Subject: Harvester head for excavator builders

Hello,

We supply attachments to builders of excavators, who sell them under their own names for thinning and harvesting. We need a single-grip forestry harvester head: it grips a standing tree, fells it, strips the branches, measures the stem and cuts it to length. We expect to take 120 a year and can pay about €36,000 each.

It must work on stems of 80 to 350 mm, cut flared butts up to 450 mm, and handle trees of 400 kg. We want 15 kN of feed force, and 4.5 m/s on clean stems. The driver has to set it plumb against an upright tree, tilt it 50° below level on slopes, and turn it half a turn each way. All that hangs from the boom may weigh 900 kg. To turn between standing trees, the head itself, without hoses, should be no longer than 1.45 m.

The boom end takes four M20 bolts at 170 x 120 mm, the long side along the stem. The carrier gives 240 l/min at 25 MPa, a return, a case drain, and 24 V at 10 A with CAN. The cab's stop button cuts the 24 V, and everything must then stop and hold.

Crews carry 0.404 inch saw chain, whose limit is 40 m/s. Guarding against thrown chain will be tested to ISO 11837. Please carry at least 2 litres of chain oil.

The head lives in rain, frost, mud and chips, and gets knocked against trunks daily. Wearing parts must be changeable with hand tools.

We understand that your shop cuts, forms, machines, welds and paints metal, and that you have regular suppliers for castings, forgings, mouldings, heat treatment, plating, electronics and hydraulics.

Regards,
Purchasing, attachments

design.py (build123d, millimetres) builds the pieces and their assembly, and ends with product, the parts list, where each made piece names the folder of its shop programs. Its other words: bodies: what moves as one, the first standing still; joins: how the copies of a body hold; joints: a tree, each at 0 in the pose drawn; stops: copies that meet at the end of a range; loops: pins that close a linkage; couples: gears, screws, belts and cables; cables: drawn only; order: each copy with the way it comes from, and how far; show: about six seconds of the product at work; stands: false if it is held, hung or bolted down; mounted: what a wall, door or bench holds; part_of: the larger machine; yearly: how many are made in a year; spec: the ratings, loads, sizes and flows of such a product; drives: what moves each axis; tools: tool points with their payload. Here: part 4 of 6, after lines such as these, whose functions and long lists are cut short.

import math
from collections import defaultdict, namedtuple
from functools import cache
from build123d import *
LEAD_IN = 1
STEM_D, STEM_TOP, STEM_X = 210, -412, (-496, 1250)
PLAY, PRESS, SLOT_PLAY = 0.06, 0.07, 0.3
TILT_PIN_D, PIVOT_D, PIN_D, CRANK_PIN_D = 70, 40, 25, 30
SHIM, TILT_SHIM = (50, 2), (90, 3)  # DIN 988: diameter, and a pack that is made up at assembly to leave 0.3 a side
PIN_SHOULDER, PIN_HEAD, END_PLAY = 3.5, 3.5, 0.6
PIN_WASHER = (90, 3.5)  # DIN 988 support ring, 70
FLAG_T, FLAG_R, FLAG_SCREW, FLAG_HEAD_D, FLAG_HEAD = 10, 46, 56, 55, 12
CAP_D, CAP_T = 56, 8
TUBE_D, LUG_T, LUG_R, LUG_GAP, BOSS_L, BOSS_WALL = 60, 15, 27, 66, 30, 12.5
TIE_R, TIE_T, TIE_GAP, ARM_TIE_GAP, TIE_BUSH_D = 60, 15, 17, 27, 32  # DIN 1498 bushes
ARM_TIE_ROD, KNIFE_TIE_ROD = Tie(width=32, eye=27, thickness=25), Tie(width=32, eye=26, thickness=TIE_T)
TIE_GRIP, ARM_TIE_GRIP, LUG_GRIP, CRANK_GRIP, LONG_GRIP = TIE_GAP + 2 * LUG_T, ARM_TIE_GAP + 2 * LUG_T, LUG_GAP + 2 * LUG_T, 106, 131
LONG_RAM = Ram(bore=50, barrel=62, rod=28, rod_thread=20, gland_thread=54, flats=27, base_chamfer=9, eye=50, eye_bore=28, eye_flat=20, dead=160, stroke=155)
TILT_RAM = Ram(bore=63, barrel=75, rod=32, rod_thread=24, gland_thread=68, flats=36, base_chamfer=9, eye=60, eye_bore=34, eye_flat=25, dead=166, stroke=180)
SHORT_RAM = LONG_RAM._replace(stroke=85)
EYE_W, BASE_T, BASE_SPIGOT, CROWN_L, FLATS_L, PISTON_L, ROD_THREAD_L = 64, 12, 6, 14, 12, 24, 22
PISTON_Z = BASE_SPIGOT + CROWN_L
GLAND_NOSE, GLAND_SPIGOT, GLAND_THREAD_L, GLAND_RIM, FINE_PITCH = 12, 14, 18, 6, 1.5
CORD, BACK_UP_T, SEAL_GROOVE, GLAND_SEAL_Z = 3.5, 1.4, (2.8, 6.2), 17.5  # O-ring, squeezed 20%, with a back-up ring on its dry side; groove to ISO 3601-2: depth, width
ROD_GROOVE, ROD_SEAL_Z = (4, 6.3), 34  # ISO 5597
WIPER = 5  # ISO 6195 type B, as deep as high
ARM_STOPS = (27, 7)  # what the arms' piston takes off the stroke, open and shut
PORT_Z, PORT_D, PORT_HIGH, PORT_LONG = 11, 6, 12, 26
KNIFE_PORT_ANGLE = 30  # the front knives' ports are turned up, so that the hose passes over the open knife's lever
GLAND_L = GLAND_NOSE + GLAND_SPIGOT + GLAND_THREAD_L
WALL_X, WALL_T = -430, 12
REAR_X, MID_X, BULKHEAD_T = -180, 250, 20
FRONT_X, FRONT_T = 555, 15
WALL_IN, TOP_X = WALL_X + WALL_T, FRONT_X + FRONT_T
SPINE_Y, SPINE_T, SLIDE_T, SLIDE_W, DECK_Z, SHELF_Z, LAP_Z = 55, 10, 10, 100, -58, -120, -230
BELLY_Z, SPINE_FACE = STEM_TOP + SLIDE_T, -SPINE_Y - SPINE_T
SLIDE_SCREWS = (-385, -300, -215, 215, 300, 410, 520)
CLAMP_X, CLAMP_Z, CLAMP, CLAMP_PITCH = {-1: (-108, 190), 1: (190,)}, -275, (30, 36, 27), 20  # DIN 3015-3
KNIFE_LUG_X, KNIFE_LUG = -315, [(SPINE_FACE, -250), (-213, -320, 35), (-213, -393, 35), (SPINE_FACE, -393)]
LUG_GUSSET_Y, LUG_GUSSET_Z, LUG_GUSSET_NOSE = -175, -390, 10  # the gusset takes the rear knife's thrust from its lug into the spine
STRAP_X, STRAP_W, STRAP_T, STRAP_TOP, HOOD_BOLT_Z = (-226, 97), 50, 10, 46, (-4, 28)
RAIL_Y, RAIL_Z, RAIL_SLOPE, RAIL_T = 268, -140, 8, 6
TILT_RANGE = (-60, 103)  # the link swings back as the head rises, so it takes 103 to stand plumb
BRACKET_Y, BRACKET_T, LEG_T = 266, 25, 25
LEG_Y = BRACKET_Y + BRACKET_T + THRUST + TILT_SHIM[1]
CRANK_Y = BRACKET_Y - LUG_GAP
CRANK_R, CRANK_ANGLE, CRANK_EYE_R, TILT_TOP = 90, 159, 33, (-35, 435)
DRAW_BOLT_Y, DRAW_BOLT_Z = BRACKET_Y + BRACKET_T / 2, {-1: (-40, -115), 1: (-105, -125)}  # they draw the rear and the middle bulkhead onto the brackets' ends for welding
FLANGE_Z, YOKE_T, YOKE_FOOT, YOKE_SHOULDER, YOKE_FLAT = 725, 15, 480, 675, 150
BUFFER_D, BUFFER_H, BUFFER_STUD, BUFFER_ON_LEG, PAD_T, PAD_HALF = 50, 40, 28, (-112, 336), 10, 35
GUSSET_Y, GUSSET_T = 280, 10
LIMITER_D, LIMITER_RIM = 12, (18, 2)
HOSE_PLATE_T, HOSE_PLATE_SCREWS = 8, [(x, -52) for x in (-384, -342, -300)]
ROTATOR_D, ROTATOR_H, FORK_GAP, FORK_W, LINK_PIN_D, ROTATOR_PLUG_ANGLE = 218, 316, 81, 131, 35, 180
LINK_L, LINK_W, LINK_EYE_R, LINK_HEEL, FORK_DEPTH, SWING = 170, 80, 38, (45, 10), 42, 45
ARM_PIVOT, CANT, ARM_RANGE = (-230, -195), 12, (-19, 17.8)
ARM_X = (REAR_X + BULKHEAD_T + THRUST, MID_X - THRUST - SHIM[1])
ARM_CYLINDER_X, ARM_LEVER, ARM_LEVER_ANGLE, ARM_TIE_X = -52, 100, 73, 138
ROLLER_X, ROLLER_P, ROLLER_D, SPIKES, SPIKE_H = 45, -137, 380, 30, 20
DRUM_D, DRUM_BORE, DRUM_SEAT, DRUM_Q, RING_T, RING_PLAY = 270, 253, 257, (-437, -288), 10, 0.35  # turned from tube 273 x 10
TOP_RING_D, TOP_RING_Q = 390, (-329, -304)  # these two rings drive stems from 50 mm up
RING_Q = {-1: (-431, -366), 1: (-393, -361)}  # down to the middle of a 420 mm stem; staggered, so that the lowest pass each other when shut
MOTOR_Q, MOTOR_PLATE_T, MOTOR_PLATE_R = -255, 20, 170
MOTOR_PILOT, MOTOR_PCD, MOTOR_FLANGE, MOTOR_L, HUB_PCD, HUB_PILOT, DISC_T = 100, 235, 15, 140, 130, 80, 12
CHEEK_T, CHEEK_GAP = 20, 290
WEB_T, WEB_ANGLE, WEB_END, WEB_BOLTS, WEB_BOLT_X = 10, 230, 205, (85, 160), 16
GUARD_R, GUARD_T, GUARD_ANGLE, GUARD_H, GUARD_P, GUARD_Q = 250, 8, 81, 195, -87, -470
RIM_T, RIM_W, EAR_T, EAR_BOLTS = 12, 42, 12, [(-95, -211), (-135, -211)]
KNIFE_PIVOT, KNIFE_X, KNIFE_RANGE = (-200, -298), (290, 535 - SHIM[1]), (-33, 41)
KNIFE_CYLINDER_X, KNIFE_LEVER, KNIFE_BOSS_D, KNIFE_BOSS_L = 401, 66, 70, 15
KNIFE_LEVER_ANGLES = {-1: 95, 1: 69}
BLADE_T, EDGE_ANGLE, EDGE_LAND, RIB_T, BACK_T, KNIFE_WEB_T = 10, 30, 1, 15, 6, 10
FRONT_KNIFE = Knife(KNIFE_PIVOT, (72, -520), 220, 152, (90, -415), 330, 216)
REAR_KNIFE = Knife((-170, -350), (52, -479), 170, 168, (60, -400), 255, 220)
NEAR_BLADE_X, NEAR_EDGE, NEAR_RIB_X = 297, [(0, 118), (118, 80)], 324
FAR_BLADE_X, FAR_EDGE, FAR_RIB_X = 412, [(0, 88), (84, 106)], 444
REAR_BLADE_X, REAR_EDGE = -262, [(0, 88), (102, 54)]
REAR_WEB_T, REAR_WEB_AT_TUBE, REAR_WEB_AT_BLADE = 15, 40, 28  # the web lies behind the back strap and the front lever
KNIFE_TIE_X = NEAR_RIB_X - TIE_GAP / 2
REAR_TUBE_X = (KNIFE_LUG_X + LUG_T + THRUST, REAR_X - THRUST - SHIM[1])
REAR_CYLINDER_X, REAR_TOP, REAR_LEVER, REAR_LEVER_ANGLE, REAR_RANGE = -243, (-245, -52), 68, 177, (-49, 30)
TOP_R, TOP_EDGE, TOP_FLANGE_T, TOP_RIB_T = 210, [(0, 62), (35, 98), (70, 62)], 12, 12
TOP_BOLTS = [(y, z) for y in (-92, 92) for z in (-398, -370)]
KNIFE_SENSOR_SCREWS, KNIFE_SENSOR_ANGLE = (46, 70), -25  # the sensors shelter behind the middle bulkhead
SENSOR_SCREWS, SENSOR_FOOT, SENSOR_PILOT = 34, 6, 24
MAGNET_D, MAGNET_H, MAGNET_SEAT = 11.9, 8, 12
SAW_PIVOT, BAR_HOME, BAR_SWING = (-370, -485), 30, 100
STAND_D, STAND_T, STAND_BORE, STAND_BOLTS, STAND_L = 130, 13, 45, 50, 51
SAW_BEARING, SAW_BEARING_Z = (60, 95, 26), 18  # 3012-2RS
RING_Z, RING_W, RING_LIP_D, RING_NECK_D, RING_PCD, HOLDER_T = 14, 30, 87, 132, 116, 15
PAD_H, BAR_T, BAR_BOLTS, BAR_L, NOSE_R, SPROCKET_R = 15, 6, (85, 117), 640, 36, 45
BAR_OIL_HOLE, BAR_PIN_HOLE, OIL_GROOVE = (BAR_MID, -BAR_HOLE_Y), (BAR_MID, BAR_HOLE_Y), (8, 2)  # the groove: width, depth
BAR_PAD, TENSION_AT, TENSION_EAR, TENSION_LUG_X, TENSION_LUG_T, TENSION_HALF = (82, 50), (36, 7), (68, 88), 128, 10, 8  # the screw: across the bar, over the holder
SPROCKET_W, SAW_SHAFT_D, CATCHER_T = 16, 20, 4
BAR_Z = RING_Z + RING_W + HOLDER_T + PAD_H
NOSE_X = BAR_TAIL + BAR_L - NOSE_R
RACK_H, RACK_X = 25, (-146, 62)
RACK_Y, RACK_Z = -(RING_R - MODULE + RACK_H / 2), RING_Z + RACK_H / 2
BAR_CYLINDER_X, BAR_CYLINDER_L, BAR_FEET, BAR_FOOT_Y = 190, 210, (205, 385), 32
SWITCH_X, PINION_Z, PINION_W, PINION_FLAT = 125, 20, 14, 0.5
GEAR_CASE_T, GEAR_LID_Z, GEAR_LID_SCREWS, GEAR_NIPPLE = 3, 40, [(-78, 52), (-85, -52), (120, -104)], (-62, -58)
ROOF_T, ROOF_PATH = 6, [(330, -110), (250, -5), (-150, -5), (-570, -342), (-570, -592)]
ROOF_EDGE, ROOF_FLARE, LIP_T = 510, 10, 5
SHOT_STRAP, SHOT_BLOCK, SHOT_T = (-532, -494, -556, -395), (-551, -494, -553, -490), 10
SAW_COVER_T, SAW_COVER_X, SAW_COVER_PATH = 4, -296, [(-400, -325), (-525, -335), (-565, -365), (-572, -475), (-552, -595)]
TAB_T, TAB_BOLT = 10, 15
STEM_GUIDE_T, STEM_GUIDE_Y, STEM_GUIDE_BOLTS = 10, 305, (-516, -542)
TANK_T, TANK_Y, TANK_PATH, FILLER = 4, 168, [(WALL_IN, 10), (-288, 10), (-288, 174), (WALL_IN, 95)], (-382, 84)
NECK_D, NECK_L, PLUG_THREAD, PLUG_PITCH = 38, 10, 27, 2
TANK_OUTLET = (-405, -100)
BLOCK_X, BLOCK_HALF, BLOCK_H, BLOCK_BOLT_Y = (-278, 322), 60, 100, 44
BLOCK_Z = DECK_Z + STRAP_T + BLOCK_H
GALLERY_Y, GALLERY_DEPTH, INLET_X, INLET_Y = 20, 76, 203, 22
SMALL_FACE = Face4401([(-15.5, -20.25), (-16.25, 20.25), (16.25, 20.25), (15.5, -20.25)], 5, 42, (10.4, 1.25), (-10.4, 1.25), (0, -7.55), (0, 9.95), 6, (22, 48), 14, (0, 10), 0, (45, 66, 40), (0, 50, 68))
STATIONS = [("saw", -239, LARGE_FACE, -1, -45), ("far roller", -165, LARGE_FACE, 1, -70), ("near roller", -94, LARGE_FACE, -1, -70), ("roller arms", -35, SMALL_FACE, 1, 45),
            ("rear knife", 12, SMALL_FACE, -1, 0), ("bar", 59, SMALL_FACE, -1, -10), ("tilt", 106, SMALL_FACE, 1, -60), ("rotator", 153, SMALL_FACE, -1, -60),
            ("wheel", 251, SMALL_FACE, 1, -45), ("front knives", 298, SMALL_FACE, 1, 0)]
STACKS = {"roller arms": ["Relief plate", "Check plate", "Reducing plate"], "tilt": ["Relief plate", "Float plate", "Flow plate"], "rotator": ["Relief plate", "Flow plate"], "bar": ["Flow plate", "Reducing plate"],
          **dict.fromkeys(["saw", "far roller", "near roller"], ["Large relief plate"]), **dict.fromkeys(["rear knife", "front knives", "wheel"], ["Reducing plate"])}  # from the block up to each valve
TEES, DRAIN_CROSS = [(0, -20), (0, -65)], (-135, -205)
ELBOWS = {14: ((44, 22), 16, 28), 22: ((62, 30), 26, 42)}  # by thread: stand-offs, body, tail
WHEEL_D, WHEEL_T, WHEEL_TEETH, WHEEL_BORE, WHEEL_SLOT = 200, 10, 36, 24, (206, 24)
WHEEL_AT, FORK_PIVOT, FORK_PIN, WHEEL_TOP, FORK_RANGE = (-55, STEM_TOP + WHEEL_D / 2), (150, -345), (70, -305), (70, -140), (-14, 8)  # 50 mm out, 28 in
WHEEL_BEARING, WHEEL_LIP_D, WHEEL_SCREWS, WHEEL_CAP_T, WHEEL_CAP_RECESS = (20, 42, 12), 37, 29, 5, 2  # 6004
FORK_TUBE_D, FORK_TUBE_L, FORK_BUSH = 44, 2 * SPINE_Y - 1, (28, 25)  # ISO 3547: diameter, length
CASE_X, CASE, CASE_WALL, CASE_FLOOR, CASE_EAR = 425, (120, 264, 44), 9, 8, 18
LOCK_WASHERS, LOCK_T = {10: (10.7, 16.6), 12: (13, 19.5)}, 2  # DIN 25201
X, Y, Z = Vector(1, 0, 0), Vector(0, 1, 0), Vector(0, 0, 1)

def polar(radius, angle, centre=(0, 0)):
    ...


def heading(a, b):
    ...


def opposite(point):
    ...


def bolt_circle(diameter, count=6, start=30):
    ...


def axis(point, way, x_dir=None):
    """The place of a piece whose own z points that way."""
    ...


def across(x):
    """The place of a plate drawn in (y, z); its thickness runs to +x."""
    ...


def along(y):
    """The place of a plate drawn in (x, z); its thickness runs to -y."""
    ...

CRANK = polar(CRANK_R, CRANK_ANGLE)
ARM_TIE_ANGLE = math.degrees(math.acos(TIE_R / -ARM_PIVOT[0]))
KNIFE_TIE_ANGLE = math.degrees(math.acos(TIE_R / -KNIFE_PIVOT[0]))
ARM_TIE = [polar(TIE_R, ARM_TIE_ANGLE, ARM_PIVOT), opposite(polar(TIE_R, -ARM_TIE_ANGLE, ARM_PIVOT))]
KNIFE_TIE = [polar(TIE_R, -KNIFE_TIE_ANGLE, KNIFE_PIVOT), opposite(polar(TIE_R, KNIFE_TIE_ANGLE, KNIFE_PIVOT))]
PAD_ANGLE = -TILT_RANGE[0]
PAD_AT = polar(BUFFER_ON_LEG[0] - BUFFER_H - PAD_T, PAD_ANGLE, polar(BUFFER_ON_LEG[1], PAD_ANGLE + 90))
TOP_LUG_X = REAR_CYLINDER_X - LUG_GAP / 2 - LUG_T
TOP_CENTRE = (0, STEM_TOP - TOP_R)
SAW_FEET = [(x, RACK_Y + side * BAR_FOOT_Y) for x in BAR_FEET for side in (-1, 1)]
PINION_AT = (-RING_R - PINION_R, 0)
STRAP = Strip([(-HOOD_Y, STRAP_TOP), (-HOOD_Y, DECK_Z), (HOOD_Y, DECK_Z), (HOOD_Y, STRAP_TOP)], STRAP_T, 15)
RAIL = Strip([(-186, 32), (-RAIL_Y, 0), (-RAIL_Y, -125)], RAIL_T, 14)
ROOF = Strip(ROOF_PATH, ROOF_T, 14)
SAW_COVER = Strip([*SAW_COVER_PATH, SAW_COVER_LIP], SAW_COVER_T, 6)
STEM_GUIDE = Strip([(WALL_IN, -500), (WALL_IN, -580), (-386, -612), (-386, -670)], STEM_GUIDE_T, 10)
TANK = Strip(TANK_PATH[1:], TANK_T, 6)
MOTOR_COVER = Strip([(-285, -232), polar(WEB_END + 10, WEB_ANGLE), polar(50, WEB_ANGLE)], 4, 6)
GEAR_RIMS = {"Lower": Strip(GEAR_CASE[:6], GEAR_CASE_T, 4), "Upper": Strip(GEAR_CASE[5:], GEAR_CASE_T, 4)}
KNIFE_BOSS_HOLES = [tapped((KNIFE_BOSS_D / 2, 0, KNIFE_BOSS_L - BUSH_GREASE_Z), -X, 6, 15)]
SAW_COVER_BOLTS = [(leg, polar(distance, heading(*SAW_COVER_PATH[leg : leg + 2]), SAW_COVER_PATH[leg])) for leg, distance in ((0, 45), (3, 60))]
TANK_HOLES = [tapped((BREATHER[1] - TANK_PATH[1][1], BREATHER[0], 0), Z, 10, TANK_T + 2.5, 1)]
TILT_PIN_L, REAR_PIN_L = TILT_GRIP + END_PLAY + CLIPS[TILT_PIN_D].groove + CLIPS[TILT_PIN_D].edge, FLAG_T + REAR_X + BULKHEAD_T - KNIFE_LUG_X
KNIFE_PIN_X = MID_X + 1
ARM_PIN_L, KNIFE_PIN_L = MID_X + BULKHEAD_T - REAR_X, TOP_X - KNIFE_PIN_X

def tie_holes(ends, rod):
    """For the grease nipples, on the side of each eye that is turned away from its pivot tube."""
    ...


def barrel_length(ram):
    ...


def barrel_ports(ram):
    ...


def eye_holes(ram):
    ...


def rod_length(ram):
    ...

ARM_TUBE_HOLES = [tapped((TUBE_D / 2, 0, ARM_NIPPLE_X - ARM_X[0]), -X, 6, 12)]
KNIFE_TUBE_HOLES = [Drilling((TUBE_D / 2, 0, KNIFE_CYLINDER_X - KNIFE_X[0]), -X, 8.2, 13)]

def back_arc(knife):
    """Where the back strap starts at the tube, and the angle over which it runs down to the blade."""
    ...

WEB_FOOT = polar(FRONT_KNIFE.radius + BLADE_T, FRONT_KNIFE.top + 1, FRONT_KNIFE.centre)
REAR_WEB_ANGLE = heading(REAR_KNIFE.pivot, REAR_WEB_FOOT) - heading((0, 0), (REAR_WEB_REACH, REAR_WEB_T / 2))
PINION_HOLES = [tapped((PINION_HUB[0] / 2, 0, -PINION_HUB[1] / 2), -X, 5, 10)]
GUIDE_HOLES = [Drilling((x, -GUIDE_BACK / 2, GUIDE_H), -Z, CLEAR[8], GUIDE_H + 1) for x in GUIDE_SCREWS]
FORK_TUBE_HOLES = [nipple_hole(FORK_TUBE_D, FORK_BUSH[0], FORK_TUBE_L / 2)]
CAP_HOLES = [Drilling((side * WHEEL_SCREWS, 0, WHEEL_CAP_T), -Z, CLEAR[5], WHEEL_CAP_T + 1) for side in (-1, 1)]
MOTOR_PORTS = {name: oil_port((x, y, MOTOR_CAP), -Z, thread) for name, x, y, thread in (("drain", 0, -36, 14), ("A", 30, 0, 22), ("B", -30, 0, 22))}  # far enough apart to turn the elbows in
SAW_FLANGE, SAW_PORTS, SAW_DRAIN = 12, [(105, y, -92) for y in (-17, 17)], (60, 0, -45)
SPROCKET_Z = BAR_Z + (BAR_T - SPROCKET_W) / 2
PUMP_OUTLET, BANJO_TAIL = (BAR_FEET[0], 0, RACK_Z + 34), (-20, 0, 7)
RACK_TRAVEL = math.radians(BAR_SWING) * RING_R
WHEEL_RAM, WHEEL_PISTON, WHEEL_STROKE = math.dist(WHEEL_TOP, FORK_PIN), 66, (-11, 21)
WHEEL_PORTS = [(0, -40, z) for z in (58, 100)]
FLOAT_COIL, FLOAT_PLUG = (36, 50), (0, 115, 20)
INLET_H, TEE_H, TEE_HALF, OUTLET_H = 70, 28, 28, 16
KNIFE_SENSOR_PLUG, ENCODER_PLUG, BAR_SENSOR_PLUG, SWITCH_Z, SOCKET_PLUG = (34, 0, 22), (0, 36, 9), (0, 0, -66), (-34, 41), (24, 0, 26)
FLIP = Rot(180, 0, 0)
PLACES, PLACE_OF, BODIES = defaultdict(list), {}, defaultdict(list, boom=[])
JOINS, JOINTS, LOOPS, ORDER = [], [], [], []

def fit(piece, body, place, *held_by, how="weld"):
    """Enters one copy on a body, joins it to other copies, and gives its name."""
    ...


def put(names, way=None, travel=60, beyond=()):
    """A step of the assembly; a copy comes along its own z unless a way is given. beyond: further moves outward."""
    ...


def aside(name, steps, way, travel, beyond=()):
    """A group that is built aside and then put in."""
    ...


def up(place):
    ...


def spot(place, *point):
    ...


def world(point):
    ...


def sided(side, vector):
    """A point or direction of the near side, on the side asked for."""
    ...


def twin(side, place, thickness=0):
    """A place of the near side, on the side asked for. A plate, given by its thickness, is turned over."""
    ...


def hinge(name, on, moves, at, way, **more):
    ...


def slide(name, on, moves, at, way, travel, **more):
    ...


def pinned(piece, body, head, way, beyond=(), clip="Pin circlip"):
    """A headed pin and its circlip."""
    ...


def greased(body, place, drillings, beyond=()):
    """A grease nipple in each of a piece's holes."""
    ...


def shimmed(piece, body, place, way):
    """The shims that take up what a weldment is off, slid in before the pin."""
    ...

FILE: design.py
def flagged(piece, flag_piece, body, place, length, grip=0):
    """A pin with its welded flag, the flag's screw and a grease nipple; with a grip, a tilt pin with its washer and circlip."""
    flag, head = fit(flag_piece, body, place), place * Pos(0, 0, FLAG_T)
    pin = fit(piece, body, head, flag)
    steps = [*aside(pin + " with flag", [put(flag), put(pin, -up(place) if grip else up(place), length + 5)], up(place), length),
             put(fit("Sunk screw M10x25", body, head * Pos(FLAG_SCREW, 0)), travel=28), put(fit("Grease nipple", body, head * Pos(0, 0, FLAG_HEAD)), travel=10)]
    if grip:
        steps += [put(fit("Pin washer", body, head * Pos(0, 0, PIN_WASHER[1] - grip - END_PLAY) * FLIP), travel=20, beyond=[X * 150, Z * 400]),
                  put(fit("Tilt circlip", body, head * Pos(0, 0, -grip - END_PLAY) * FLIP, pin, how="snap"), travel=7)]
    return steps


def locked(bolt, body, places, travel):
    """Bolts on wedge-lock washers."""
    washer = "Small lock washer" if "M10" in bolt else "Large lock washer"
    return [put([fit(washer, body, at) for at in places], travel=travel), put([fit(bolt, body, at * Pos(0, 0, LOCK_T)) for at in places], travel=travel)]


PORTS = {}  # the mouth of each fitting and plug: body, point, direction


def mouth(name, body, place, point, way):
    PORTS[name] = (body, spot(place, *point), spot(place, *way) - place.position)


def cylinder(name, size, on, base, moves, eye, pin_way, port_way, tails, stops=(0, 0)):
    """A cylinder between two pins, with its joints. Gives the group that builds it."""
    ram = {"Long": LONG_RAM, "Short": SHORT_RAM, "Tilt": TILT_RAM}[size]
    base, eye = Vector(base), Vector(eye)
    length, way = (eye - base).length, (eye - base).normalized()
    place, outer, inner = axis(base, way, port_way), name + " barrel", name + " rod"
    hinge(outer, on, outer, base, pin_way)
    slide(inner, outer, inner, base, way, (ram.dead + ram.stroke + stops[0] - length, ram.dead + 2 * ram.stroke - stops[1] - length))
    LOOPS.append({"between": [inner, moves], "at": world(eye), "axis": list(pin_way)})

    def sized(piece, *placing, **more):
        return fit("Tilt " + piece.lower() if ram is TILT_RAM else piece, *placing, **more)

    def cross_eye(body, point, toward, welded_to):
        at = axis(point, pin_way, -toward) * Pos(0, 0, -EYE_W / 2)
        tube = sized("Cylinder eye", body, at, welded_to)
        return [put(tube, -toward, 20), put(sized("Eye bush", body, at * Pos(0, 0, 2), tube, how="press"), travel=EYE_W), *greased(body, at, eye_holes(ram))]

    foot = place * Pos(0, 0, ram.eye_flat + BASE_T)
    tube = fit(size + " barrel", outer, foot)
    cap = sized("Cylinder base", outer, foot, tube)
    steps = [put(tube), put(cap, -way, 20)]
    for letter, hole, tail in zip("AB", barrel_ports(ram), tails):
        at = foot * axis(hole.at, X, Z * tail)
        steps.append(put(sized("Port elbow", outer, at, tube), travel=10))
        mouth(f"{name} cylinder {letter}", outer, at, (PORT_LONG, 0, PORT_HIGH), X)
    mouth(name + " piston", outer, foot, (ram.bore / 2 - 4, 0, PISTON_Z - 4), Z)
    steps += cross_eye(outer, base, way, cap)
    rod_at, gland_at = place * Pos(0, 0, length - ram.eye_flat - rod_length(ram)), foot * Pos(0, 0, barrel_length(ram) - GLAND_L)
    rod = fit(size + " rod", inner, rod_at)
    gland = sized("Gland", outer, gland_at)
    sealed = [put(gland), put(sized("Rod seal", outer, gland_at * Pos(0, 0, ROD_SEAL_Z)), travel=20),
              put(sized("Back-up ring", outer, gland_at * Pos(0, 0, GLAND_SEAL_Z + SEAL_GROOVE[1] / 2 - BACK_UP_T)), -way, 25),
              put(sized("Bore seal", outer, gland_at * Pos(0, 0, GLAND_SEAL_Z - BACK_UP_T / 2)), -way, 20),
              put(sized("Rod wiper", outer, gland_at * Pos(0, 0, GLAND_L + GLAND_RIM - WIPER), gland, how="press"), travel=10)]
    inside = [put(rod), *cross_eye(inner, eye, -way, rod), *aside(name + " gland", sealed, -way, 290),
              put(sized("Stop piston" if any(stops) else "Piston", inner, rod_at * Pos(0, 0, -PISTON_L)), -way), put(sized("Piston seal", inner, rod_at * Pos(0, 0, -PISTON_L / 2)), -way, 20)]
    return {"group": name + " cylinder", "steps": steps + aside(name + " piston and rod", inside, way, 270)}


SIDES = {-1: "near", 1: "far"}

# Screws without a lock washer, pistons and glands are set with thread locker.
# The frame is MAG welded in a jig; its bores are finished in line afterwards.
spine = [fit(f"{word.title()} spine side", "head", twin(side, along(-SPINE_Y), SPINE_T)) for side, word in SIDES.items()]
bellies = [fit(name, "head", Pos(0, 0, BELLY_Z), *spine) for name in ("Rear belly", "Front belly")]
rear_bulkhead = fit("Rear bulkhead", "head", across(REAR_X), *spine)
middle_bulkhead = fit("Middle bulkhead", "head", across(MID_X), *spine)
saw_wall = fit("Saw wall", "head", across(WALL_X), *spine)
front_plate = fit("Front plate", "head", across(FRONT_X), *spine)
knife_lug = fit("Knife lug", "head", across(KNIFE_LUG_X), spine[0])
PIN_BOSS = across(REAR_X - BOSS_L) * Pos(*REAR_TOP) * Rot(0, 0, 180)
ORDER += [put(spine[0]), put(bellies, Y), put(spine[1], Y), put([rear_bulkhead, middle_bulkhead], Z, 360), put(saw_wall, -X), put(front_plate, X),
          put(fit("Pin boss", "head", PIN_BOSS, rear_bulkhead), -X, 10), put(knife_lug, -Y), put(fit("Lug gusset", "head", Pos(0, 0, LUG_GUSSET_Z), knife_lug, spine[0]), -Z),
          put([fit("Cross strap", "head", across(x) * STRAP.place(), *spine) for x in STRAP_X], Z), put(fit("Computer shelf", "head", Pos(CASE_X, 0, SHELF_Z), *spine))]

tank = fit("Tank shell", "head", along(0) * TANK.place(), saw_wall)
tank_floor = fit("Tank floor", "head", Pos(0, 0, TANK_PATH[0][1]), tank, saw_wall)
tank_sides = [fit(f"{word.title()} tank side", "head", twin(side, along(-TANK_Y), TANK_T), tank, tank_floor, saw_wall) for side, word in SIDES.items()]
NECK, OUTLET = along(-TANK_Y - TANK_T) * Pos(*FILLER), axis((*TANK_OUTLET, TANK_PATH[0][1]), -Z)
ORDER += aside("tank", [put(tank), put(tank_floor, -Z), put(tank_sides[0], -Y), put(tank_sides[1], Y), put(fit("Filler neck", "head", NECK, tank_sides[0])), put(fit("Tank outlet", "head", OUTLET, tank_floor))], Z, 130)
mouth("filler", "head", NECK, (0, 0, 0), Z)
mouth("tank", "head", OUTLET, (0, 0, OUTLET_H), Z)

roof = fit("Saw roof", "head", across(0) * ROOF.place(), saw_wall)
LIP = Pos(-ROOF_EDGE, 0, ROOF_PATH[1][1]) * Rot(0, ROOF_FLARE, 0) * across(-LIP_T - 0.1)
shot_strap = fit("Chain shot strap", "head", along(ROOF_PATH[-1][0]), roof)
ORDER += [put(roof, -X), put(fit("Saw lip", "head", LIP, roof), -X), put(shot_strap), put(fit("Chain shot block", "head", along(ROOF_PATH[-1][0] - SHOT_T), shot_strap))]

PAD = Pos(PAD_AT[0], -LEG_Y - LEG_T / 2, PAD_AT[1]) * Rot(0, 90 - PAD_ANGLE, 0)
after_paint = []

for side, word in SIDES.items():
    out = Y * side
    for x, way in ((MID_X + BULKHEAD_T, X), (FRONT_X, -X)):
        at = twin(side, axis((x, *KNIFE_PIVOT), way, -Y))
        boss = fit("Knife boss", "head", at, middle_bulkhead if way.X > 0 else front_plate)
        ORDER.append(put(boss, travel=20))
        after_paint += [put(fit("Pivot bush", "head", at * Pos(0, 0, KNIFE_BOSS_L), boss, how="press"), travel=25), *greased("head", at, KNIFE_BOSS_HOLES)]
    crank_plate = fit("Crank plate", "head", twin(side, along(LUG_T - CRANK_Y), LUG_T), rear_bulkhead, middle_bulkhead)
    bracket = fit("Tilt bracket", "head", twin(side, along(-BRACKET_Y), BRACKET_T), rear_bulkhead, middle_bulkhead)
    lug = fit("Cylinder lug", "head", twin(side, across(TOP_LUG_X), LUG_T), spine[side > 0])
    gusset = fit("Buffer gusset", "head", twin(side, along(-GUSSET_Y), GUSSET_T), saw_wall, lug)
    rail = fit(f"{word.title()} rail", "head", twin(side, Pos(MID_X + BULKHEAD_T, 0, RAIL_Z) * Rot(0, RAIL_SLOPE, 0) * across(0) * RAIL.place()), middle_bulkhead, front_plate)
    draw_bolts = [put([fit("Hex bolt M8x35", "head", axis((x, side * DRAW_BOLT_Y, z), X * end)) for z in DRAW_BOLT_Z[end]], travel=38) for end, x in ((-1, REAR_X), (1, MID_X + BULKHEAD_T))]
    ORDER += [put(crank_plate, Z, 150), put(rail, out, 100), put(bracket, out, 30), *draw_bolts, put(lug, out), put(gusset, out), put(fit("Buffer pad", "head", twin(side, PAD), gusset, saw_wall))]
    after_paint += [put(fit("Tilt bush", "head", twin(side, along(-BRACKET_Y - BRACKET_T)), bracket, how="press"), travel=30), put(fit("Tilt buffer", "head", twin(side, PAD * Pos(0, 0, PAD_T))), travel=30),
                    put(fit("Lock nut", "head", twin(side, PAD * FLIP)), travel=20),
                    put(fit("Hose plate", "head", twin(side, along(-GUSSET_Y - GUSSET_T), HOSE_PLATE_T)), out),
                    *[put([fit(piece, "head", twin(side, along(-GUSSET_Y - GUSSET_T - HOSE_PLATE_T) * Pos(*p, z))) for p in HOSE_PLATE_SCREWS], travel=25)
                      for piece, z in (("Bolt sleeve", 0), ("Hex bolt M8x20", LIMITER_RIM[1]))]]
    clamps = [twin(side, along(SPINE_FACE) * Pos(x, CLAMP_Z)) for x in CLAMP_X[side]]
    after_paint += [put([fit("Lead clamp", "head", at) for at in clamps], travel=20), put([fit("Cap screw M6x35", "head", at * Pos(0, 0, CLAMP[2])) for at in clamps], travel=40),
                    put(fit("Edge grommet", "head", twin(side, across(REAR_X), BULKHEAD_T)), X, 30)]
    sensor = twin(side, axis((MID_X, *KNIFE_PIVOT), -X, Vector(0, *polar(1, KNIFE_SENSOR_ANGLE))))
    after_paint += [put(fit("Knife sensor", "head", sensor), travel=10), put([fit("Cap screw M6x16", "head", sensor * Pos(x, 0, SENSOR_FOOT)) for x in KNIFE_SENSOR_SCREWS], travel=30)]
    mouth(word + " knife", "head", sensor, KNIFE_SENSOR_PLUG, X)
ORDER += [*after_paint, put(fit("Tank breather", "head", PLACE_OF[tank] * axis(TANK_HOLES[0].at, -Z)), travel=15), put(fit("Filler plug", "head", NECK * Pos(0, 0, NECK_L)), travel=15)]
for letter, point in zip("AB", TEES):
    at = across(WALL_IN) * Pos(*point)
    ORDER.append(put(fit("Hose tee", "head", at), travel=15, beyond=[Y * 120, Z * -500]))
    mouth(f"tee {letter}", "head", at, (0, 0, TEE_H + TEE_HALF), Z)
    for side, word in SIDES.items():
        mouth(f"{word} tee {letter}", "head", at, (side * TEE_HALF, 0, TEE_H), X * side)
CROSS = across(WALL_IN) * Pos(*DRAIN_CROSS) * Rot(0, 0, 180)
ORDER.append(put(fit("Drain cross", "head", CROSS), travel=15, beyond=[Z * -40, Y * -500]))
for name, way in (("near drain", X), ("far drain", -X), ("saw drain", Y), ("boom drain", Z)):
    mouth(name, "head", CROSS, Z * TEE_H + way * TEE_HALF, way)

# Measuring wheel
wheel_top, fork_pin, fork_pivot, wheel_at = (Vector(x, 0, z) for x, z in (WHEEL_TOP, FORK_PIN, FORK_PIVOT, WHEEL_AT))
RAM = axis(wheel_top, -Z, X)
ORDER += [put([fit("Wheel cylinder barrel", "wheel barrel", RAM), fit("Wheel cylinder rod", "wheel rod", RAM)], -Z, 300), *pinned("Spine pin", "head", wheel_top + Y * SPINE_FACE, -Y)]
FORK_TUBE = axis(fork_pivot - Y * FORK_TUBE_L / 2, Y, -Z)
fork_tube = fit("Fork tube", "fork", FORK_TUBE)
fork_plates = {side: fit(f"{word.title()} fork plate", "fork", twin(side, along(-TIE_GAP / 2)), fork_tube) for side, word in SIDES.items()}
wheel = fit("Measuring wheel", "wheel", along(WHEEL_T / 2) * Pos(*WHEEL_AT) * Rot(0, 0, -90))
wheel_shaft = fit("Wheel shaft", "wheel", axis(wheel_at, Y), wheel, how="press")
steps = [put(fork_tube), *[put(plate, Y * side) for side, plate in fork_plates.items()],
         *[put(fit("Fork bush", "fork", axis(fork_pivot + Y * side * (FORK_TUBE_L / 2 - LEAD_IN - FORK_BUSH[1]), Y * side), fork_tube, how="press"), travel=30) for side in SIDES],
         *greased("fork", FORK_TUBE, FORK_TUBE_HOLES), put(wheel, -X, 150), put(wheel_shaft)]
shaft_ends = [axis(wheel_at + Y * side * TIE_GRIP / 2, Y * side, X * -side) for side in SIDES]
for at in shaft_ends:  # each bearing is pressed on while the shaft's other end is bare, and stands on the anvil
    seat = at * Pos(0, 0, -WHEEL_BEARING[2])
    steps.append(put([fit("Wheel bearing inner", "wheel", seat, wheel_shaft, how="press"), fit("Wheel bearing outer", "fork", seat)], travel=20))
steps.append(put(fit("Sensor magnet", "wheel", shaft_ends[1] * Pos(0, 0, -MAGNET_H), wheel_shaft, how="glue"), travel=10))
for at, lid in zip(shaft_ends, ("Bearing cap", "Length encoder")):
    steps += [put(fit(lid, "fork", at), travel=10), put([fit("Cap screw M5x16", "fork", at * Pos(*hole.at)) for hole in CAP_HOLES], travel=20)]
mouth("length", "fork", at, ENCODER_PLUG, Y)
ORDER += [*aside("measuring fork", steps, -Z, 170), *pinned("Spine pin", "head", fork_pivot + Y * SPINE_FACE, -Y), *pinned("Tie pin", "fork", fork_pin - Y * TIE_GRIP / 2, -Y)]
for letter, port in zip("AB", WHEEL_PORTS):
    mouth(f"wheel cylinder {letter}", "wheel barrel", RAM, port, -Y)
UNDERSIDE = Pos(0, 0, BELLY_Z) * FLIP
ORDER += [put([fit(name, "head", UNDERSIDE) for name in ("Rear slide plate", "Front slide plate")], travel=30), put([fit("Sunk screw M10x20", "head", UNDERSIDE * Pos(x, 0, SLIDE_T)) for x in SLIDE_SCREWS], travel=25)]

# Link, rotator and tilt are the root of the tree of joints.
ROTATOR = Pos(0, 0, FLANGE_Z)
LINK = ROTATOR * Pos(0, 0, ROTATOR_H)
hinge("swing along", "boom", "link", spot(LINK, 0, 0, LINK_L), Y, range=[-SWING, SWING], holds_by="load")
hinge("swing across", "link", "rotator", LINK.position, X, range=[-SWING, SWING], holds_by="load")
hinge("rotate", "rotator", "tilt frame", ROTATOR.position, Z, range=[-180, 180])
hinge("tilt", "tilt frame", "head", (0, 0, 0), -Y, range=list(TILT_RANGE))
hinge("wheel arm", "head", "fork", fork_pivot, Y, range=list(FORK_RANGE))
hinge("measuring wheel", "fork", "wheel", wheel_at, Y)
hinge("wheel barrel", "head", "wheel barrel", wheel_top, Y)
slide("wheel rod", "wheel barrel", "wheel rod", wheel_top, -Z, WHEEL_STROKE)
LOOPS.append({"between": ["wheel rod", "fork"], "at": world(fork_pin), "axis": list(Y)})


def levers(piece, body, side, pivot, angle, x, gap, tube, which=(0, 1), way=None, travel=30):
    """The lugs on a pivot tube, either side of an eye at x."""
    places = [twin(side, across((x - gap / 2 - LUG_T, x + gap / 2)[k]) * Pos(*pivot) * Rot(0, 0, angle), LUG_T) for k in which]
    return [put(fit(piece, body, place, tube), way or place.x_axis.direction, travel) for place in places]


def tie(name, size, x, ends, near, far):
    """A crossed tie rod with its bushes, which keeps a pair of arms in step. Gives its steps, and those of its nipples, which follow once it is through the spine."""
    place = across(x - size.thickness / 2) * Pos(*ends[0]) * Rot(0, 0, heading(*ends))
    rod, nipples = fit(name.capitalize() + " rod", name, place), tie_holes(ends, size)
    bushes = [fit(name.capitalize() + " bush", name, place * axis(X * hole.at.X, Z, -hole.way), rod, how="press") for hole in nipples]
    hinge(name, near, name, (x, *ends[0]), X)
    LOOPS.append({"between": [name, far], "at": world((x, *ends[1])), "axis": list(X)})
    later = [step for side, hole in zip(SIDES, nipples) for step in greased(name, place, [hole], [X * 25, Z * -80, Y * side * 300])]
    return aside(name, [put(rod), put(bushes, travel=30)], place.x_axis.direction, 400), later


def knife_body(body, side, knife, rib_piece, back_piece, rib_x, tube, blade_piece, blade_x, blade_angle):
    """Rib, blade and back strap of a knife. Gives the rib, the blade and the steps."""
    rib = fit(rib_piece, body, twin(side, across(rib_x), RIB_T), tube)
    centre, start = (knife.centre, knife.top) if side < 0 else (opposite(knife.centre), 180 - knife.top - blade_angle)
    cutter = fit(blade_piece, body, across(blade_x) * Pos(*centre) * Rot(0, 0, start), rib)
    at = across(rib_x + RIB_T / 2) * Pos(*knife.back_centre) * Rot(0, 0, back_arc(knife)[0])
    back = fit(back_piece, body, at if side < 0 else twin(side, at) * FLIP, rib)
    return rib, cutter, [put(rib, -Z, 40), put(cutter, sided(side, (0, 1, 0.4)), 40), put(back, sided(side, (0, -1, -1)), 40)]


# Saw unit
SAW = axis((WALL_X, *SAW_PIVOT), -X, Vector(0, *polar(1, BAR_HOME)))
BEHIND = SAW * Pos(0, 0, -WALL_T) * FLIP
RACK_LINE, GUIDE, PINION = SAW * Pos(0, RACK_Y), SAW * Pos(0, RACK_Y - RACK_H / 2), SAW * Pos(*PINION_AT)
stand = fit("Saw stand", "head", SAW)
ORDER += [put(stand), put([fit("Cap screw M12x25", "head", BEHIND * Pos(side * STAND_BOLTS, 0)) for side in SIDES], travel=30)]
gear_ring = fit("Gear ring", "bar", SAW * Pos(0, 0, RING_Z))
races = [fit("Saw bearing inner", "head", SAW * Pos(0, 0, SAW_BEARING_Z), stand, how="press"), fit("Saw bearing outer", "bar", SAW * Pos(0, 0, SAW_BEARING_Z))]
holder = SAW * Pos(0, 0, RING_Z + RING_W)
pinion = PINION * Pos(0, 0, PINION_Z) * Rot(0, 0, 180)
bar_ram = [put([fit("Bar cylinder barrel", "head", RACK_LINE), fit("Bar cylinder rod", "rack", RACK_LINE)]), put(fit("Rack", "rack", RACK_LINE * Pos(0, 0, RACK_Z)), -SAW.x_axis.direction, 20)]
gear_lid, lid_face = fit("Gear lid", "head", SAW * Pos(0, 0, GEAR_LID_Z)), SAW * Pos(0, 0, GEAR_LID_Z + GEAR_CASE_T)
gear_cover = [put(gear_lid), *[put(fit(name + " gear rim", "head", SAW * strip.place(), gear_lid), X) for name, strip in GEAR_RIMS.items()], put(fit("Grease nipple", "head", lid_face * Pos(*GEAR_NIPPLE)), travel=10)]
bar_holder, bar_slide = fit("Bar holder", "bar", holder), fit("Bar slide", "bar", holder * Pos(0, 0, HOLDER_T))
tension = holder * axis((TENSION_LUG_X, TENSION_AT[0], HOLDER_T + TENSION_AT[1]), X, Y)
ORDER += [*aside("gear ring", [put(gear_ring), put(races, travel=30)], -X, 50), put(fit("Stand circlip", "head", holder, stand, how="snap"), travel=10),
          put(fit("Rack guide", "head", GUIDE)), put([fit("Cap screw M8x40", "head", GUIDE * Pos(*hole.at)) for hole in GUIDE_HOLES]),
          *aside("rack and cylinder", bar_ram, -X, 40, [SAW.x_axis.direction * 170, Y * 100, Z * -600]), put([fit("Cap screw M8x20", "head", SAW * Pos(x, y, 10)) for x, y in SAW_FEET], travel=25),
          put([fit("Bar sensor case", "head", PINION), fit("Bar sensor shaft", "sensor gear", PINION)], X),
          put([fit("Cap screw M6x16", "head", PINION * Pos(0, side * SENSOR_SCREWS, -WALL_T - SENSOR_FOOT) * FLIP) for side in SIDES], travel=20),
          put(fit("Sensor gear", "sensor gear", pinion), travel=40), put(fit("Set screw M5x8", "sensor gear", pinion * axis(PINION_HOLES[0].at, X) * Pos(0, 0, -PINION_FLAT)), travel=10),
          put(fit("Home switch", "head", SAW * Pos(SWITCH_X, 0)), X, 55),
          put([fit("Lid spacer", "head", SAW * Pos(*p)) for p in GEAR_LID_SCREWS], travel=65, beyond=[Z * -400]), *aside("gear cover", gear_cover, -X, 75, [Z * -400]),
          put([fit("Button screw M6x10", "head", lid_face * Pos(*p)) for p in GEAR_LID_SCREWS], travel=15),
          put([fit("Saw motor case", "head", SAW), fit("Saw motor shaft", "sprocket", SAW)], X, 100),
          put([fit("Cap screw M12x35", "head", BEHIND * Pos(0, side * STAND_BOLTS, SAW_FLANGE)) for side in SIDES], travel=40),
          *aside("bar holder", [put(bar_holder), put(fit("Tension lug", "bar", tension, bar_holder))], -X, 45), put([fit("Cap screw M8x25", "bar", holder * Pos(x, y, HOLDER_T)) for x, y in bolt_circle(RING_PCD)], travel=30),
          put(fit("Drive sprocket", "sprocket", SAW * Pos(0, 0, SPROCKET_Z)), travel=20),
          *aside("bar slide", [put(bar_slide), put(fit("Tension pin", "bar", PLACE_OF[bar_slide] * Pos(*BAR_PIN_HOLE), bar_slide, how="press"))], -X, 20),
          put(fit("Cap screw M6x70", "bar", tension * Pos(0, 0, TENSION_LUG_T)), travel=75),
          put([fit("Saw bar", "bar", SAW * Pos(0, 0, BAR_Z)), fit("Nose sprocket", "nose", SAW * Pos(NOSE_X, 0, BAR_Z + BAR_T / 2))], -X, 6, [SAW.y_axis.direction * 600]),
          put(fit("Bar clamp", "bar", SAW * Pos(0, 0, BAR_Z + BAR_T)), travel=20),
          {"put": [fit("Saw chain", "bar", SAW * Pos(0, 0, BAR_Z + BAR_T / 2))], "in_place": "wound"},
          *locked("Hex bolt M12x50", "bar", [SAW * Pos(x, 0, BAR_Z + BAR_T + PAD_H) for x in BAR_BOLTS], 52),
          put(fit("Chain catcher", "sprocket", SAW * Pos(0, 0, SPROCKET_Z + SPROCKET_W)), travel=20), put(fit("Hex bolt M8x20", "sprocket", SAW * Pos(0, 0, SPROCKET_Z + SPROCKET_W + CATCHER_T)), travel=25)]
BANJO = SAW * Pos(*BAR_OIL_HOLE, BAR_Z + BAR_T + PAD_H) * Rot(0, 0, 40)
ORDER.append(put(fit("Oil banjo", "bar", BANJO), travel=12))
mouth("bar oil", "bar", BANJO, BANJO_TAIL, -X)
mouth("pump outlet", "head", RACK_LINE, PUMP_OUTLET, Z)
hinge("bar", "head", "bar", holder.position, -X, range=[0, BAR_SWING])
hinge("saw", "head", "sprocket", spot(SAW, 0, 0, BAR_Z), -X)
hinge("nose", "bar", "nose", spot(SAW, NOSE_X, 0, BAR_Z), -X)
hinge("sensor gear", "head", "sensor gear", pinion.position, -X)
slide("rack", "head", "rack", spot(RACK_LINE, 0, 0, RACK_Z), SAW.x_axis.direction, (0, RACK_TRAVEL))
for letter, port, x in zip("AB", SAW_PORTS, BAR_FEET):
    mouth(f"saw motor {letter}", "head", SAW, port, X)
    mouth(f"bar cylinder {letter}", "head", RACK_LINE, (x, 0, -34), -Z)
mouth("saw motor drain", "head", SAW, SAW_DRAIN, X)
mouth("chain oil pump", "head", RACK_LINE, (BAR_CYLINDER_X + BAR_CYLINDER_L + 16, 0, RACK_Z), X)
mouth("bar angle", "head", PINION, BAR_SENSOR_PLUG, -Z)
mouth("bar home", "head", SAW, (SWITCH_X, 0, SWITCH_Z[0]), -Z)

# Rear knife
pivot = across(0) * Pos(*REAR_KNIFE.pivot)
tube = fit("Rear knife tube", "rear knife", pivot * Pos(0, 0, REAR_TUBE_X[0]))
rib, cutter, (*steps, back_step) = knife_body("rear knife", -1, REAR_KNIFE, "Rear knife rib", "Rear knife back", REAR_CYLINDER_X - RIB_T / 2, tube, "Rear blade", REAR_BLADE_X, REAR_EDGE[-1][0])
web = pivot * Pos(0, 0, REAR_CYLINDER_X + RIB_T / 2) * Rot(0, 0, REAR_WEB_ANGLE) * Rot(-90, 0, 0) * Pos(0, 0, -REAR_WEB_T / 2)
JOINS.append([*back_step["put"], tube, "weld"])  # the back strap goes on after the web, and is welded to the tube across its whole end
steps = [put(tube), *steps, put(fit("Rear knife web", "rear knife", web, tube, rib, cutter), X), back_step,
         *levers("Rear knife lever", "rear knife", -1, REAR_KNIFE.pivot, REAR_LEVER_ANGLE, REAR_CYLINDER_X, LUG_GAP, tube),
         *[put(fit("Pivot bush", "rear knife", pivot * at, tube, how="press"), travel=25) for at in (Pos(0, 0, REAR_TUBE_X[0]) * FLIP, Pos(0, 0, REAR_TUBE_X[1]))]]
rear_top, rear_eye = Vector(REAR_CYLINDER_X, *REAR_TOP), Vector(REAR_CYLINDER_X, *polar(REAR_LEVER, REAR_LEVER_ANGLE, REAR_KNIFE.pivot))
hinge("rear knife", "head", "rear knife", spot(pivot, 0, 0, REAR_CYLINDER_X), X, range=list(REAR_RANGE))
ORDER += [*aside("rear knife", steps, -Z, 150), shimmed("Shim pack", "head", pivot * Pos(0, 0, REAR_X - SHIM[1]), -Z),
          *flagged("Rear knife pin", "Pin flag", "head", pivot * Pos(0, 0, REAR_X + BULKHEAD_T), REAR_PIN_L)]

# Roller arms
ARM = Pos(0, *ARM_PIVOT) * Rot(CANT, 0, 0)
ROLLER = ARM * Pos(ROLLER_X, ROLLER_P, 0)
MOTOR = ROLLER * Pos(0, 0, MOTOR_Q) * Rot(0, 0, 120)
GUARD = ARM * Pos(ROLLER_X, GUARD_P, GUARD_Q) * Rot(0, 0, -90)
WEB = ARM * across(ROLLER_X) * Rot(0, 0, WEB_ANGLE) * Rot(-90, 0, 0)
arm_eye = Vector(ARM_CYLINDER_X, *polar(ARM_LEVER, ARM_LEVER_ANGLE, ARM_PIVOT))
tie_steps, tie_nipples = tie("arm tie", ARM_TIE_ROD, ARM_TIE_X, ARM_TIE, "near arm", "far arm")
ORDER += tie_steps + tie_nipples
hinge("roller arms", "head", "near arm", spot(ARM, ROLLER_X, 0, 0), X, range=list(ARM_RANGE))
hinge("far arm", "head", "far arm", sided(1, spot(ARM, ROLLER_X, 0, 0)), -X)
ORDER += [cylinder("roller arms", "Long", "far arm", sided(1, arm_eye), "near arm", arm_eye, X, X, (1, -1), ARM_STOPS), put("@roller arms cylinder", -Z, 15, [Y * 560])]
for side, word in SIDES.items():
    body, roller = word + " arm", word + " roller"
    pivot, motor = twin(side, axis((0, *ARM_PIVOT), X, -Y)), twin(side, MOTOR)
    down, outward = -up(motor), sided(side, -ARM.y_axis.direction)
    tube = fit("Arm tube", body, pivot * Pos(0, 0, ARM_X[0]))
    cheeks = [fit("Arm cheek", body, twin(side, ARM * across(x), CHEEK_T), tube) for x in (ROLLER_X - CHEEK_GAP / 2 - CHEEK_T, ROLLER_X + CHEEK_GAP / 2)]
    lugs = [*levers("Arm lever", body, side, ARM_PIVOT, ARM_LEVER_ANGLE, ARM_CYLINDER_X, LUG_GAP, tube, way=X, travel=350),
            *levers("Tie lever", body, side, ARM_PIVOT, -side * ARM_TIE_ANGLE, ARM_TIE_X, ARM_TIE_GAP, tube, way=X, travel=150)]
    JOINS.append([*lugs[0]["put"], cheeks[0], "weld"])  # the rear lever lies on its cheek, and is welded to it round its edge
    steps = [put(tube), put(cheeks[0], -X), *lugs, put(cheeks[1], X),
             put(fit("Motor plate", body, twin(side, ROLLER * Pos(0, 0, MOTOR_Q), MOTOR_PLATE_T), *cheeks), down), put(fit("Arm web", body, twin(side, WEB, WEB_T), tube, *cheeks), outward, 100),
             *[put(fit("Pivot bush", body, pivot * at, tube, how="press"), travel=25) for at in (Pos(0, 0, ARM_X[0]) * FLIP, Pos(0, 0, ARM_X[1]))],
             *greased(body, PLACE_OF[tube], ARM_TUBE_HOLES)]
    ORDER += [*aside(body, steps, Vector(0, side, -1 if side < 0 else -0.5), 350), shimmed("Shim pack", "head", pivot * Pos(0, 0, MID_X - SHIM[1]), Y * side),
              put(fit("Arm pin", "head", pivot * Pos(0, 0, REAR_X)), travel=TOP_X - REAR_X + 5)]
    for at in (pivot * Pos(0, 0, REAR_X) * FLIP, pivot * Pos(0, 0, MID_X + BULKHEAD_T)):
        ORDER += [put(fit("Pin cap", "head", at), travel=30), *locked("Hex bolt M12x25", "head", [at * Pos(0, 0, CAP_T)], 45)]
    ORDER += [*pinned("Arm tie pin", body, (ARM_TIE_X - ARM_TIE_GRIP / 2, *ARM_TIE[side > 0]), -X, [Y * side * -100, Z * -500]), *pinned("Lever pin", body, sided(side, arm_eye) + X * LUG_GRIP / 2, X, [Z * -30, Y * side * 300]),
              put([fit("Feed motor case", body, motor * Rot(0, 0, 180 * (side > 0))), fit("Feed motor hub", roller, motor)], down, 40),
              put([fit("Cap screw M16x35", body, motor * Pos(x, y, -MOTOR_FLANGE) * FLIP) for x, y in bolt_circle(MOTOR_PCD)], travel=130)]
    for name, hole in MOTOR_PORTS.items():
        at, (stand_offs, _, tail) = twin(side, MOTOR * Pos(*hole.at) * Rot(0, 0, 90)), ELBOWS[hole.thread]
        ORDER.append(put(fit("Small elbow" if name == "drain" else "Large elbow", body, at), travel=12, beyond=[outward * 300]))
        mouth(f"{roller} motor {name}", body, at, (tail, 0, stand_offs[1]), X)
    drum = fit("Roller drum", roller, twin(side, ROLLER * Pos(0, 0, DRUM_Q[0])))
    rows = [*[("Spike ring", q) for q in RING_Q[side]], *[("Top spike ring", q) for q in TOP_RING_Q]]
    rings = [fit(piece, roller, twin(side, ROLLER * Pos(0, 0, q) * Rot(0, 0, 90 + 180 * k / SPIKES)), drum) for k, (piece, q) in enumerate(rows, 1)]
    disc = motor * Pos(0, 0, -MOTOR_L - DISC_T)
    floor = fit("Roller disc", roller, disc, drum)
    ORDER += [*aside(roller, [put(drum), put(floor, down), *[put(name, travel=170) for name in rings]], down, 180),
              put([fit("Cap screw M16x35", roller, disc * Pos(x, y) * FLIP) for x, y in bolt_circle(HUB_PCD)])]
    hinge(roller, body, roller, motor.position, up(motor) * -side)
    guard_at = twin(side, GUARD) * Rot(0, 0, -GUARD_ANGLE / 2)
    guard = fit("Roller guard", body, guard_at)
    rim = fit("Guard rim", body, guard_at * Pos(0, 0, GUARD_H), guard)
    ears = [fit("Guard ear", body, twin(side, ARM * across(x), EAR_T), rim) for x in (ROLLER_X - CHEEK_GAP / 2, ROLLER_X + CHEEK_GAP / 2 - EAR_T)]
    ORDER += aside(word + " guard", [put(guard), put(rim), put(ears, -down)], outward, 120)
    for way in (-1, 1):
        ORDER += locked("Hex bolt M12x35", body, [twin(side, ARM * axis((ROLLER_X + way * (CHEEK_GAP / 2 + CHEEK_T), p, q), X * way)) for p, q in EAR_BOLTS], 36)
    ORDER += [put(fit(word.title() + " motor cover", body, twin(side, ARM * across(0) * MOTOR_COVER.place())), outward),
              *locked("Hex bolt M10x16", body, [twin(side, WEB * Pos(r, ROLLER_X - WEB_BOLT_X, -MOTOR_COVER.thickness) * FLIP) for r in WEB_BOLTS], 20)]

# Front knives
knife_eyes = {side: sided(side, (KNIFE_CYLINDER_X, *polar(KNIFE_LEVER, angle, KNIFE_PIVOT))) for side, angle in KNIFE_LEVER_ANGLES.items()}
tie_pins = [(KNIFE_TIE_X - TIE_GRIP / 2, *end) for end in KNIFE_TIE]
knife_ports = X.rotate(Axis((0, 0, 0), knife_eyes[-1] - knife_eyes[1]), KNIFE_PORT_ANGLE)
ORDER += [cylinder("front knives", "Long", "far knife", knife_eyes[1], "near knife", knife_eyes[-1], X, knife_ports, (1, 1)), put("@front knives cylinder", -Z, 15, [Y * 520])]
for side, word in SIDES.items():
    body, name = word + " knife", word.title()
    blade_x, edge, rib_x = (NEAR_BLADE_X, NEAR_EDGE, NEAR_RIB_X) if side < 0 else (FAR_BLADE_X, FAR_EDGE, FAR_RIB_X)
    pivot = twin(side, axis((0, *KNIFE_PIVOT), X, -Y))
    tube = fit("Knife tube", body, pivot * Pos(0, 0, KNIFE_X[0]))
    rib, cutter, steps = knife_body(body, side, FRONT_KNIFE, "Knife rib", "Knife back", rib_x, tube, name + " blade", blade_x, edge[-1][0])
    web = across(rib_x + RIB_T) * Pos(*KNIFE_PIVOT) * Rot(0, 0, heading(KNIFE_PIVOT, WEB_FOOT)) * Rot(-90, 0, 0) * Pos(0, 0, -KNIFE_WEB_T)
    steps = [put(tube), *steps, put(fit(name + " knife web", body, twin(side, web, KNIFE_WEB_T), tube, rib, cutter), X, 200),
             *levers("Knife lever", body, side, KNIFE_PIVOT, KNIFE_LEVER_ANGLES[side], KNIFE_CYLINDER_X, LUG_GAP, tube),
             *levers("Knife tie lever", body, side, KNIFE_PIVOT, side * KNIFE_TIE_ANGLE, KNIFE_TIE_X, TIE_GAP, tube, (0,) if side < 0 else (0, 1))]
    if side < 0:
        tie_steps, tie_nipples = tie("knife tie", KNIFE_TIE_ROD, KNIFE_TIE_X, KNIFE_TIE, body, "far knife")
        steps += [*tie_steps, *pinned("Tie pin", body, tie_pins[0], -X), put(tie_nipples[0]["put"], travel=10)]
    else:
        ORDER.append(tie_nipples[1])
    pin = fit("Knife pin", body, pivot * Pos(0, 0, KNIFE_PIN_X))
    magnet = fit("Sensor magnet", body, PLACE_OF[pin], pin, how="glue")
    ORDER += [*aside(body, steps, Vector(0, side, -0.3 if side < 0 else -1), 520), shimmed("Shim pack", body, pivot * Pos(0, 0, KNIFE_X[1]), Y * side),
              *aside(body + " pin", [put(pin), put(magnet, -X, 10)], X, KNIFE_PIN_L + 5),
              put(fit("Cap screw M8x25", body, pivot * Pos(0, 0, KNIFE_X[0]) * axis(KNIFE_TUBE_HOLES[0].at, X)), travel=30)]
hinge("front knives", "head", "near knife", (KNIFE_CYLINDER_X, *KNIFE_PIVOT), X, range=list(KNIFE_RANGE))
hinge("far knife", "head", "far knife", (KNIFE_CYLINDER_X, *opposite(KNIFE_PIVOT)), -X)
ORDER += pinned("Tie pin", "far knife", tie_pins[1], -X, [Y * -65, X * -50, Z * 400])
for side, word in SIDES.items():
    ORDER += pinned("Lever pin", word + " knife", knife_eyes[side] + X * LUG_GRIP / 2, X, [sided(side, (KNIFE_CYLINDER_X, -242, -230)) - knife_eyes[side], Z * -25, Y * side * 200])
    ORDER.append(put(fit("Blanking plug", "head", twin(side, across(FRONT_X) * Pos(*ARM_PIVOT))), travel=25))

# Top knife
flange = fit("Top knife flange", "head", across(TOP_X))
cutter = fit("Top blade", "head", across(TOP_X) * Pos(*TOP_CENTRE) * Rot(0, 0, 90 - TOP_EDGE[1][0]), flange)
rib = fit("Top knife rib", "head", along(TOP_RIB_T / 2) * Pos(TOP_X + TOP_FLANGE_T, STEM_TOP + BLADE_T), flange, cutter)
ORDER += [*aside("top knife", [put(flange), put(cutter, -Z), put(rib, Z)], X, 20), put([fit("Hex bolt M12x25", "head", across(TOP_X + TOP_FLANGE_T) * Pos(*p)) for p in TOP_BOLTS], travel=30)]

# Rear knife cylinder
ORDER += [cylinder("rear knife", "Short", "head", rear_top, "rear knife", rear_eye, X, X.cross(rear_eye - rear_top), (1, 1)), put("@rear knife cylinder", -Y, 130),
          *pinned("Anchor pin", "head", (TOP_LUG_X + LONG_GRIP, *REAR_TOP), X), *pinned("Lever pin", "rear knife", rear_eye - X * LUG_GRIP / 2, -X),
          put(fit("Set screw M8x12", "head", PIN_BOSS * axis(((PIN_D - PLAY) / 2 + 12, 0, BOSS_L / 2), X)), travel=15)]

# Saw motor cover
tabs = [across(0) * SAW_COVER.place(leg) * Pos(SAW_COVER.flat(leg, point), -WALL_IN - TAB_BOLT) for leg, point in SAW_COVER_BOLTS]
ORDER.insert(ORDER.index(after_paint[0]), put([fit("Cover tab", "head", at * Pos(0, 0, SAW_COVER_T), saw_wall) for at in tabs], X, 10))
cover = fit("Saw motor cover", "head", across(0) * SAW_COVER.place())
guide = along(STEM_GUIDE_Y) * STEM_GUIDE.place()

ORDER += [*aside("saw motor cover", [put(cover), put(fit("Saw cover end", "head", across(SAW_COVER_X), cover))], -Y, 250), put(fit("Stem guide", "head", guide), travel=20),
          *[step for at in tabs for step in locked("Hex bolt M10x16", "head", [at * FLIP], 20)],
          put([fit("Hex bolt M10x20", "head", guide * Pos(STEM_GUIDE.flat(0, (0, z)), 0, STEM_GUIDE_T)) for z in STEM_GUIDE_BOLTS], travel=25)]

# Tilt cylinders go on their cranks before the manifold.
tilt_y = -BRACKET_Y + LUG_GAP / 2
for side, word in SIDES.items():
    top, crank = (sided(side, (x, tilt_y, z)) for x, z in (TILT_TOP, CRANK))
    ORDER += [cylinder(word + " tilt", "Tilt", "tilt frame", top, "head", crank, Y, Y.cross(crank - top), (1, -1)), put(f"@{word} tilt cylinder", Z),
              *pinned("Crank pin", "head", sided(side, (CRANK[0], -BRACKET_Y - BRACKET_T, CRANK[1])), Y * side, clip="Crank circlip")]

# Manifold
BLOCK = Pos(0, 0, BLOCK_Z)
steps, valves = [put(fit("Manifold", "head", BLOCK))], []
for side, line in ((-1, "pressure"), (1, "return")):
    steps += [put(fit("Screw plug", "head", BLOCK * axis((x, side * GALLERY_Y, -GALLERY_DEPTH), way)), travel=15) for x, way in zip(BLOCK_X, (-X, X))]
    steps.append(put(fit("Inlet adaptor", "head", BLOCK * Pos(INLET_X, side * INLET_Y)), travel=20))
    mouth(line, "head", BLOCK, (INLET_X, side * INLET_Y, INLET_H), Z)
for name, x, face, side, angle in STATIONS:
    size = "Small" if face is SMALL_FACE else "Large"
    for letter, depth, shift, kind, stand_off in zip("AB", face.depths, (face.shift, 0), ("long elbow", "elbow"), ELBOWS[face.port][0]):
        at = BLOCK * axis((x + face.a[0] + shift, side * BLOCK_HALF, -depth), Y * side, (-Z).rotate(Axis.Y, -angle))
        steps.insert(1, put(fit(f"{size} {kind}", "head", at), travel=12))
        mouth(f"{name} {letter}", "head", at, (ELBOWS[face.port][2], 0, stand_off), X)
    valves += [put(fit(piece, "head", BLOCK * Pos(x, 0, k * face.plate[2])), travel=160) for k, piece in enumerate([*STACKS[name], size + " valve"])]
    stack = len(STACKS[name]) * face.plate[2]
    screw = f"Cap screw M{face.screw}x{round(stack + face.grip + 8, -1)}"
    valves.append(put([fit(screw, "head", BLOCK * Pos(x + dx, y, stack + face.grip)) for dx, y in face.screws], travel=170))
    for letter, (dx, y) in (("P", face.p), ("T", face.t)):
        mouth(f"{name} {letter}", "head", BLOCK, (x + dx, y, 0), Z)
    mouth(name + " valve", "head", BLOCK * Pos(x, 0, stack), face.plug, Y)
mouth("tilt float", "head", PLACE_OF["Float plate-1"], FLOAT_PLUG, Y)
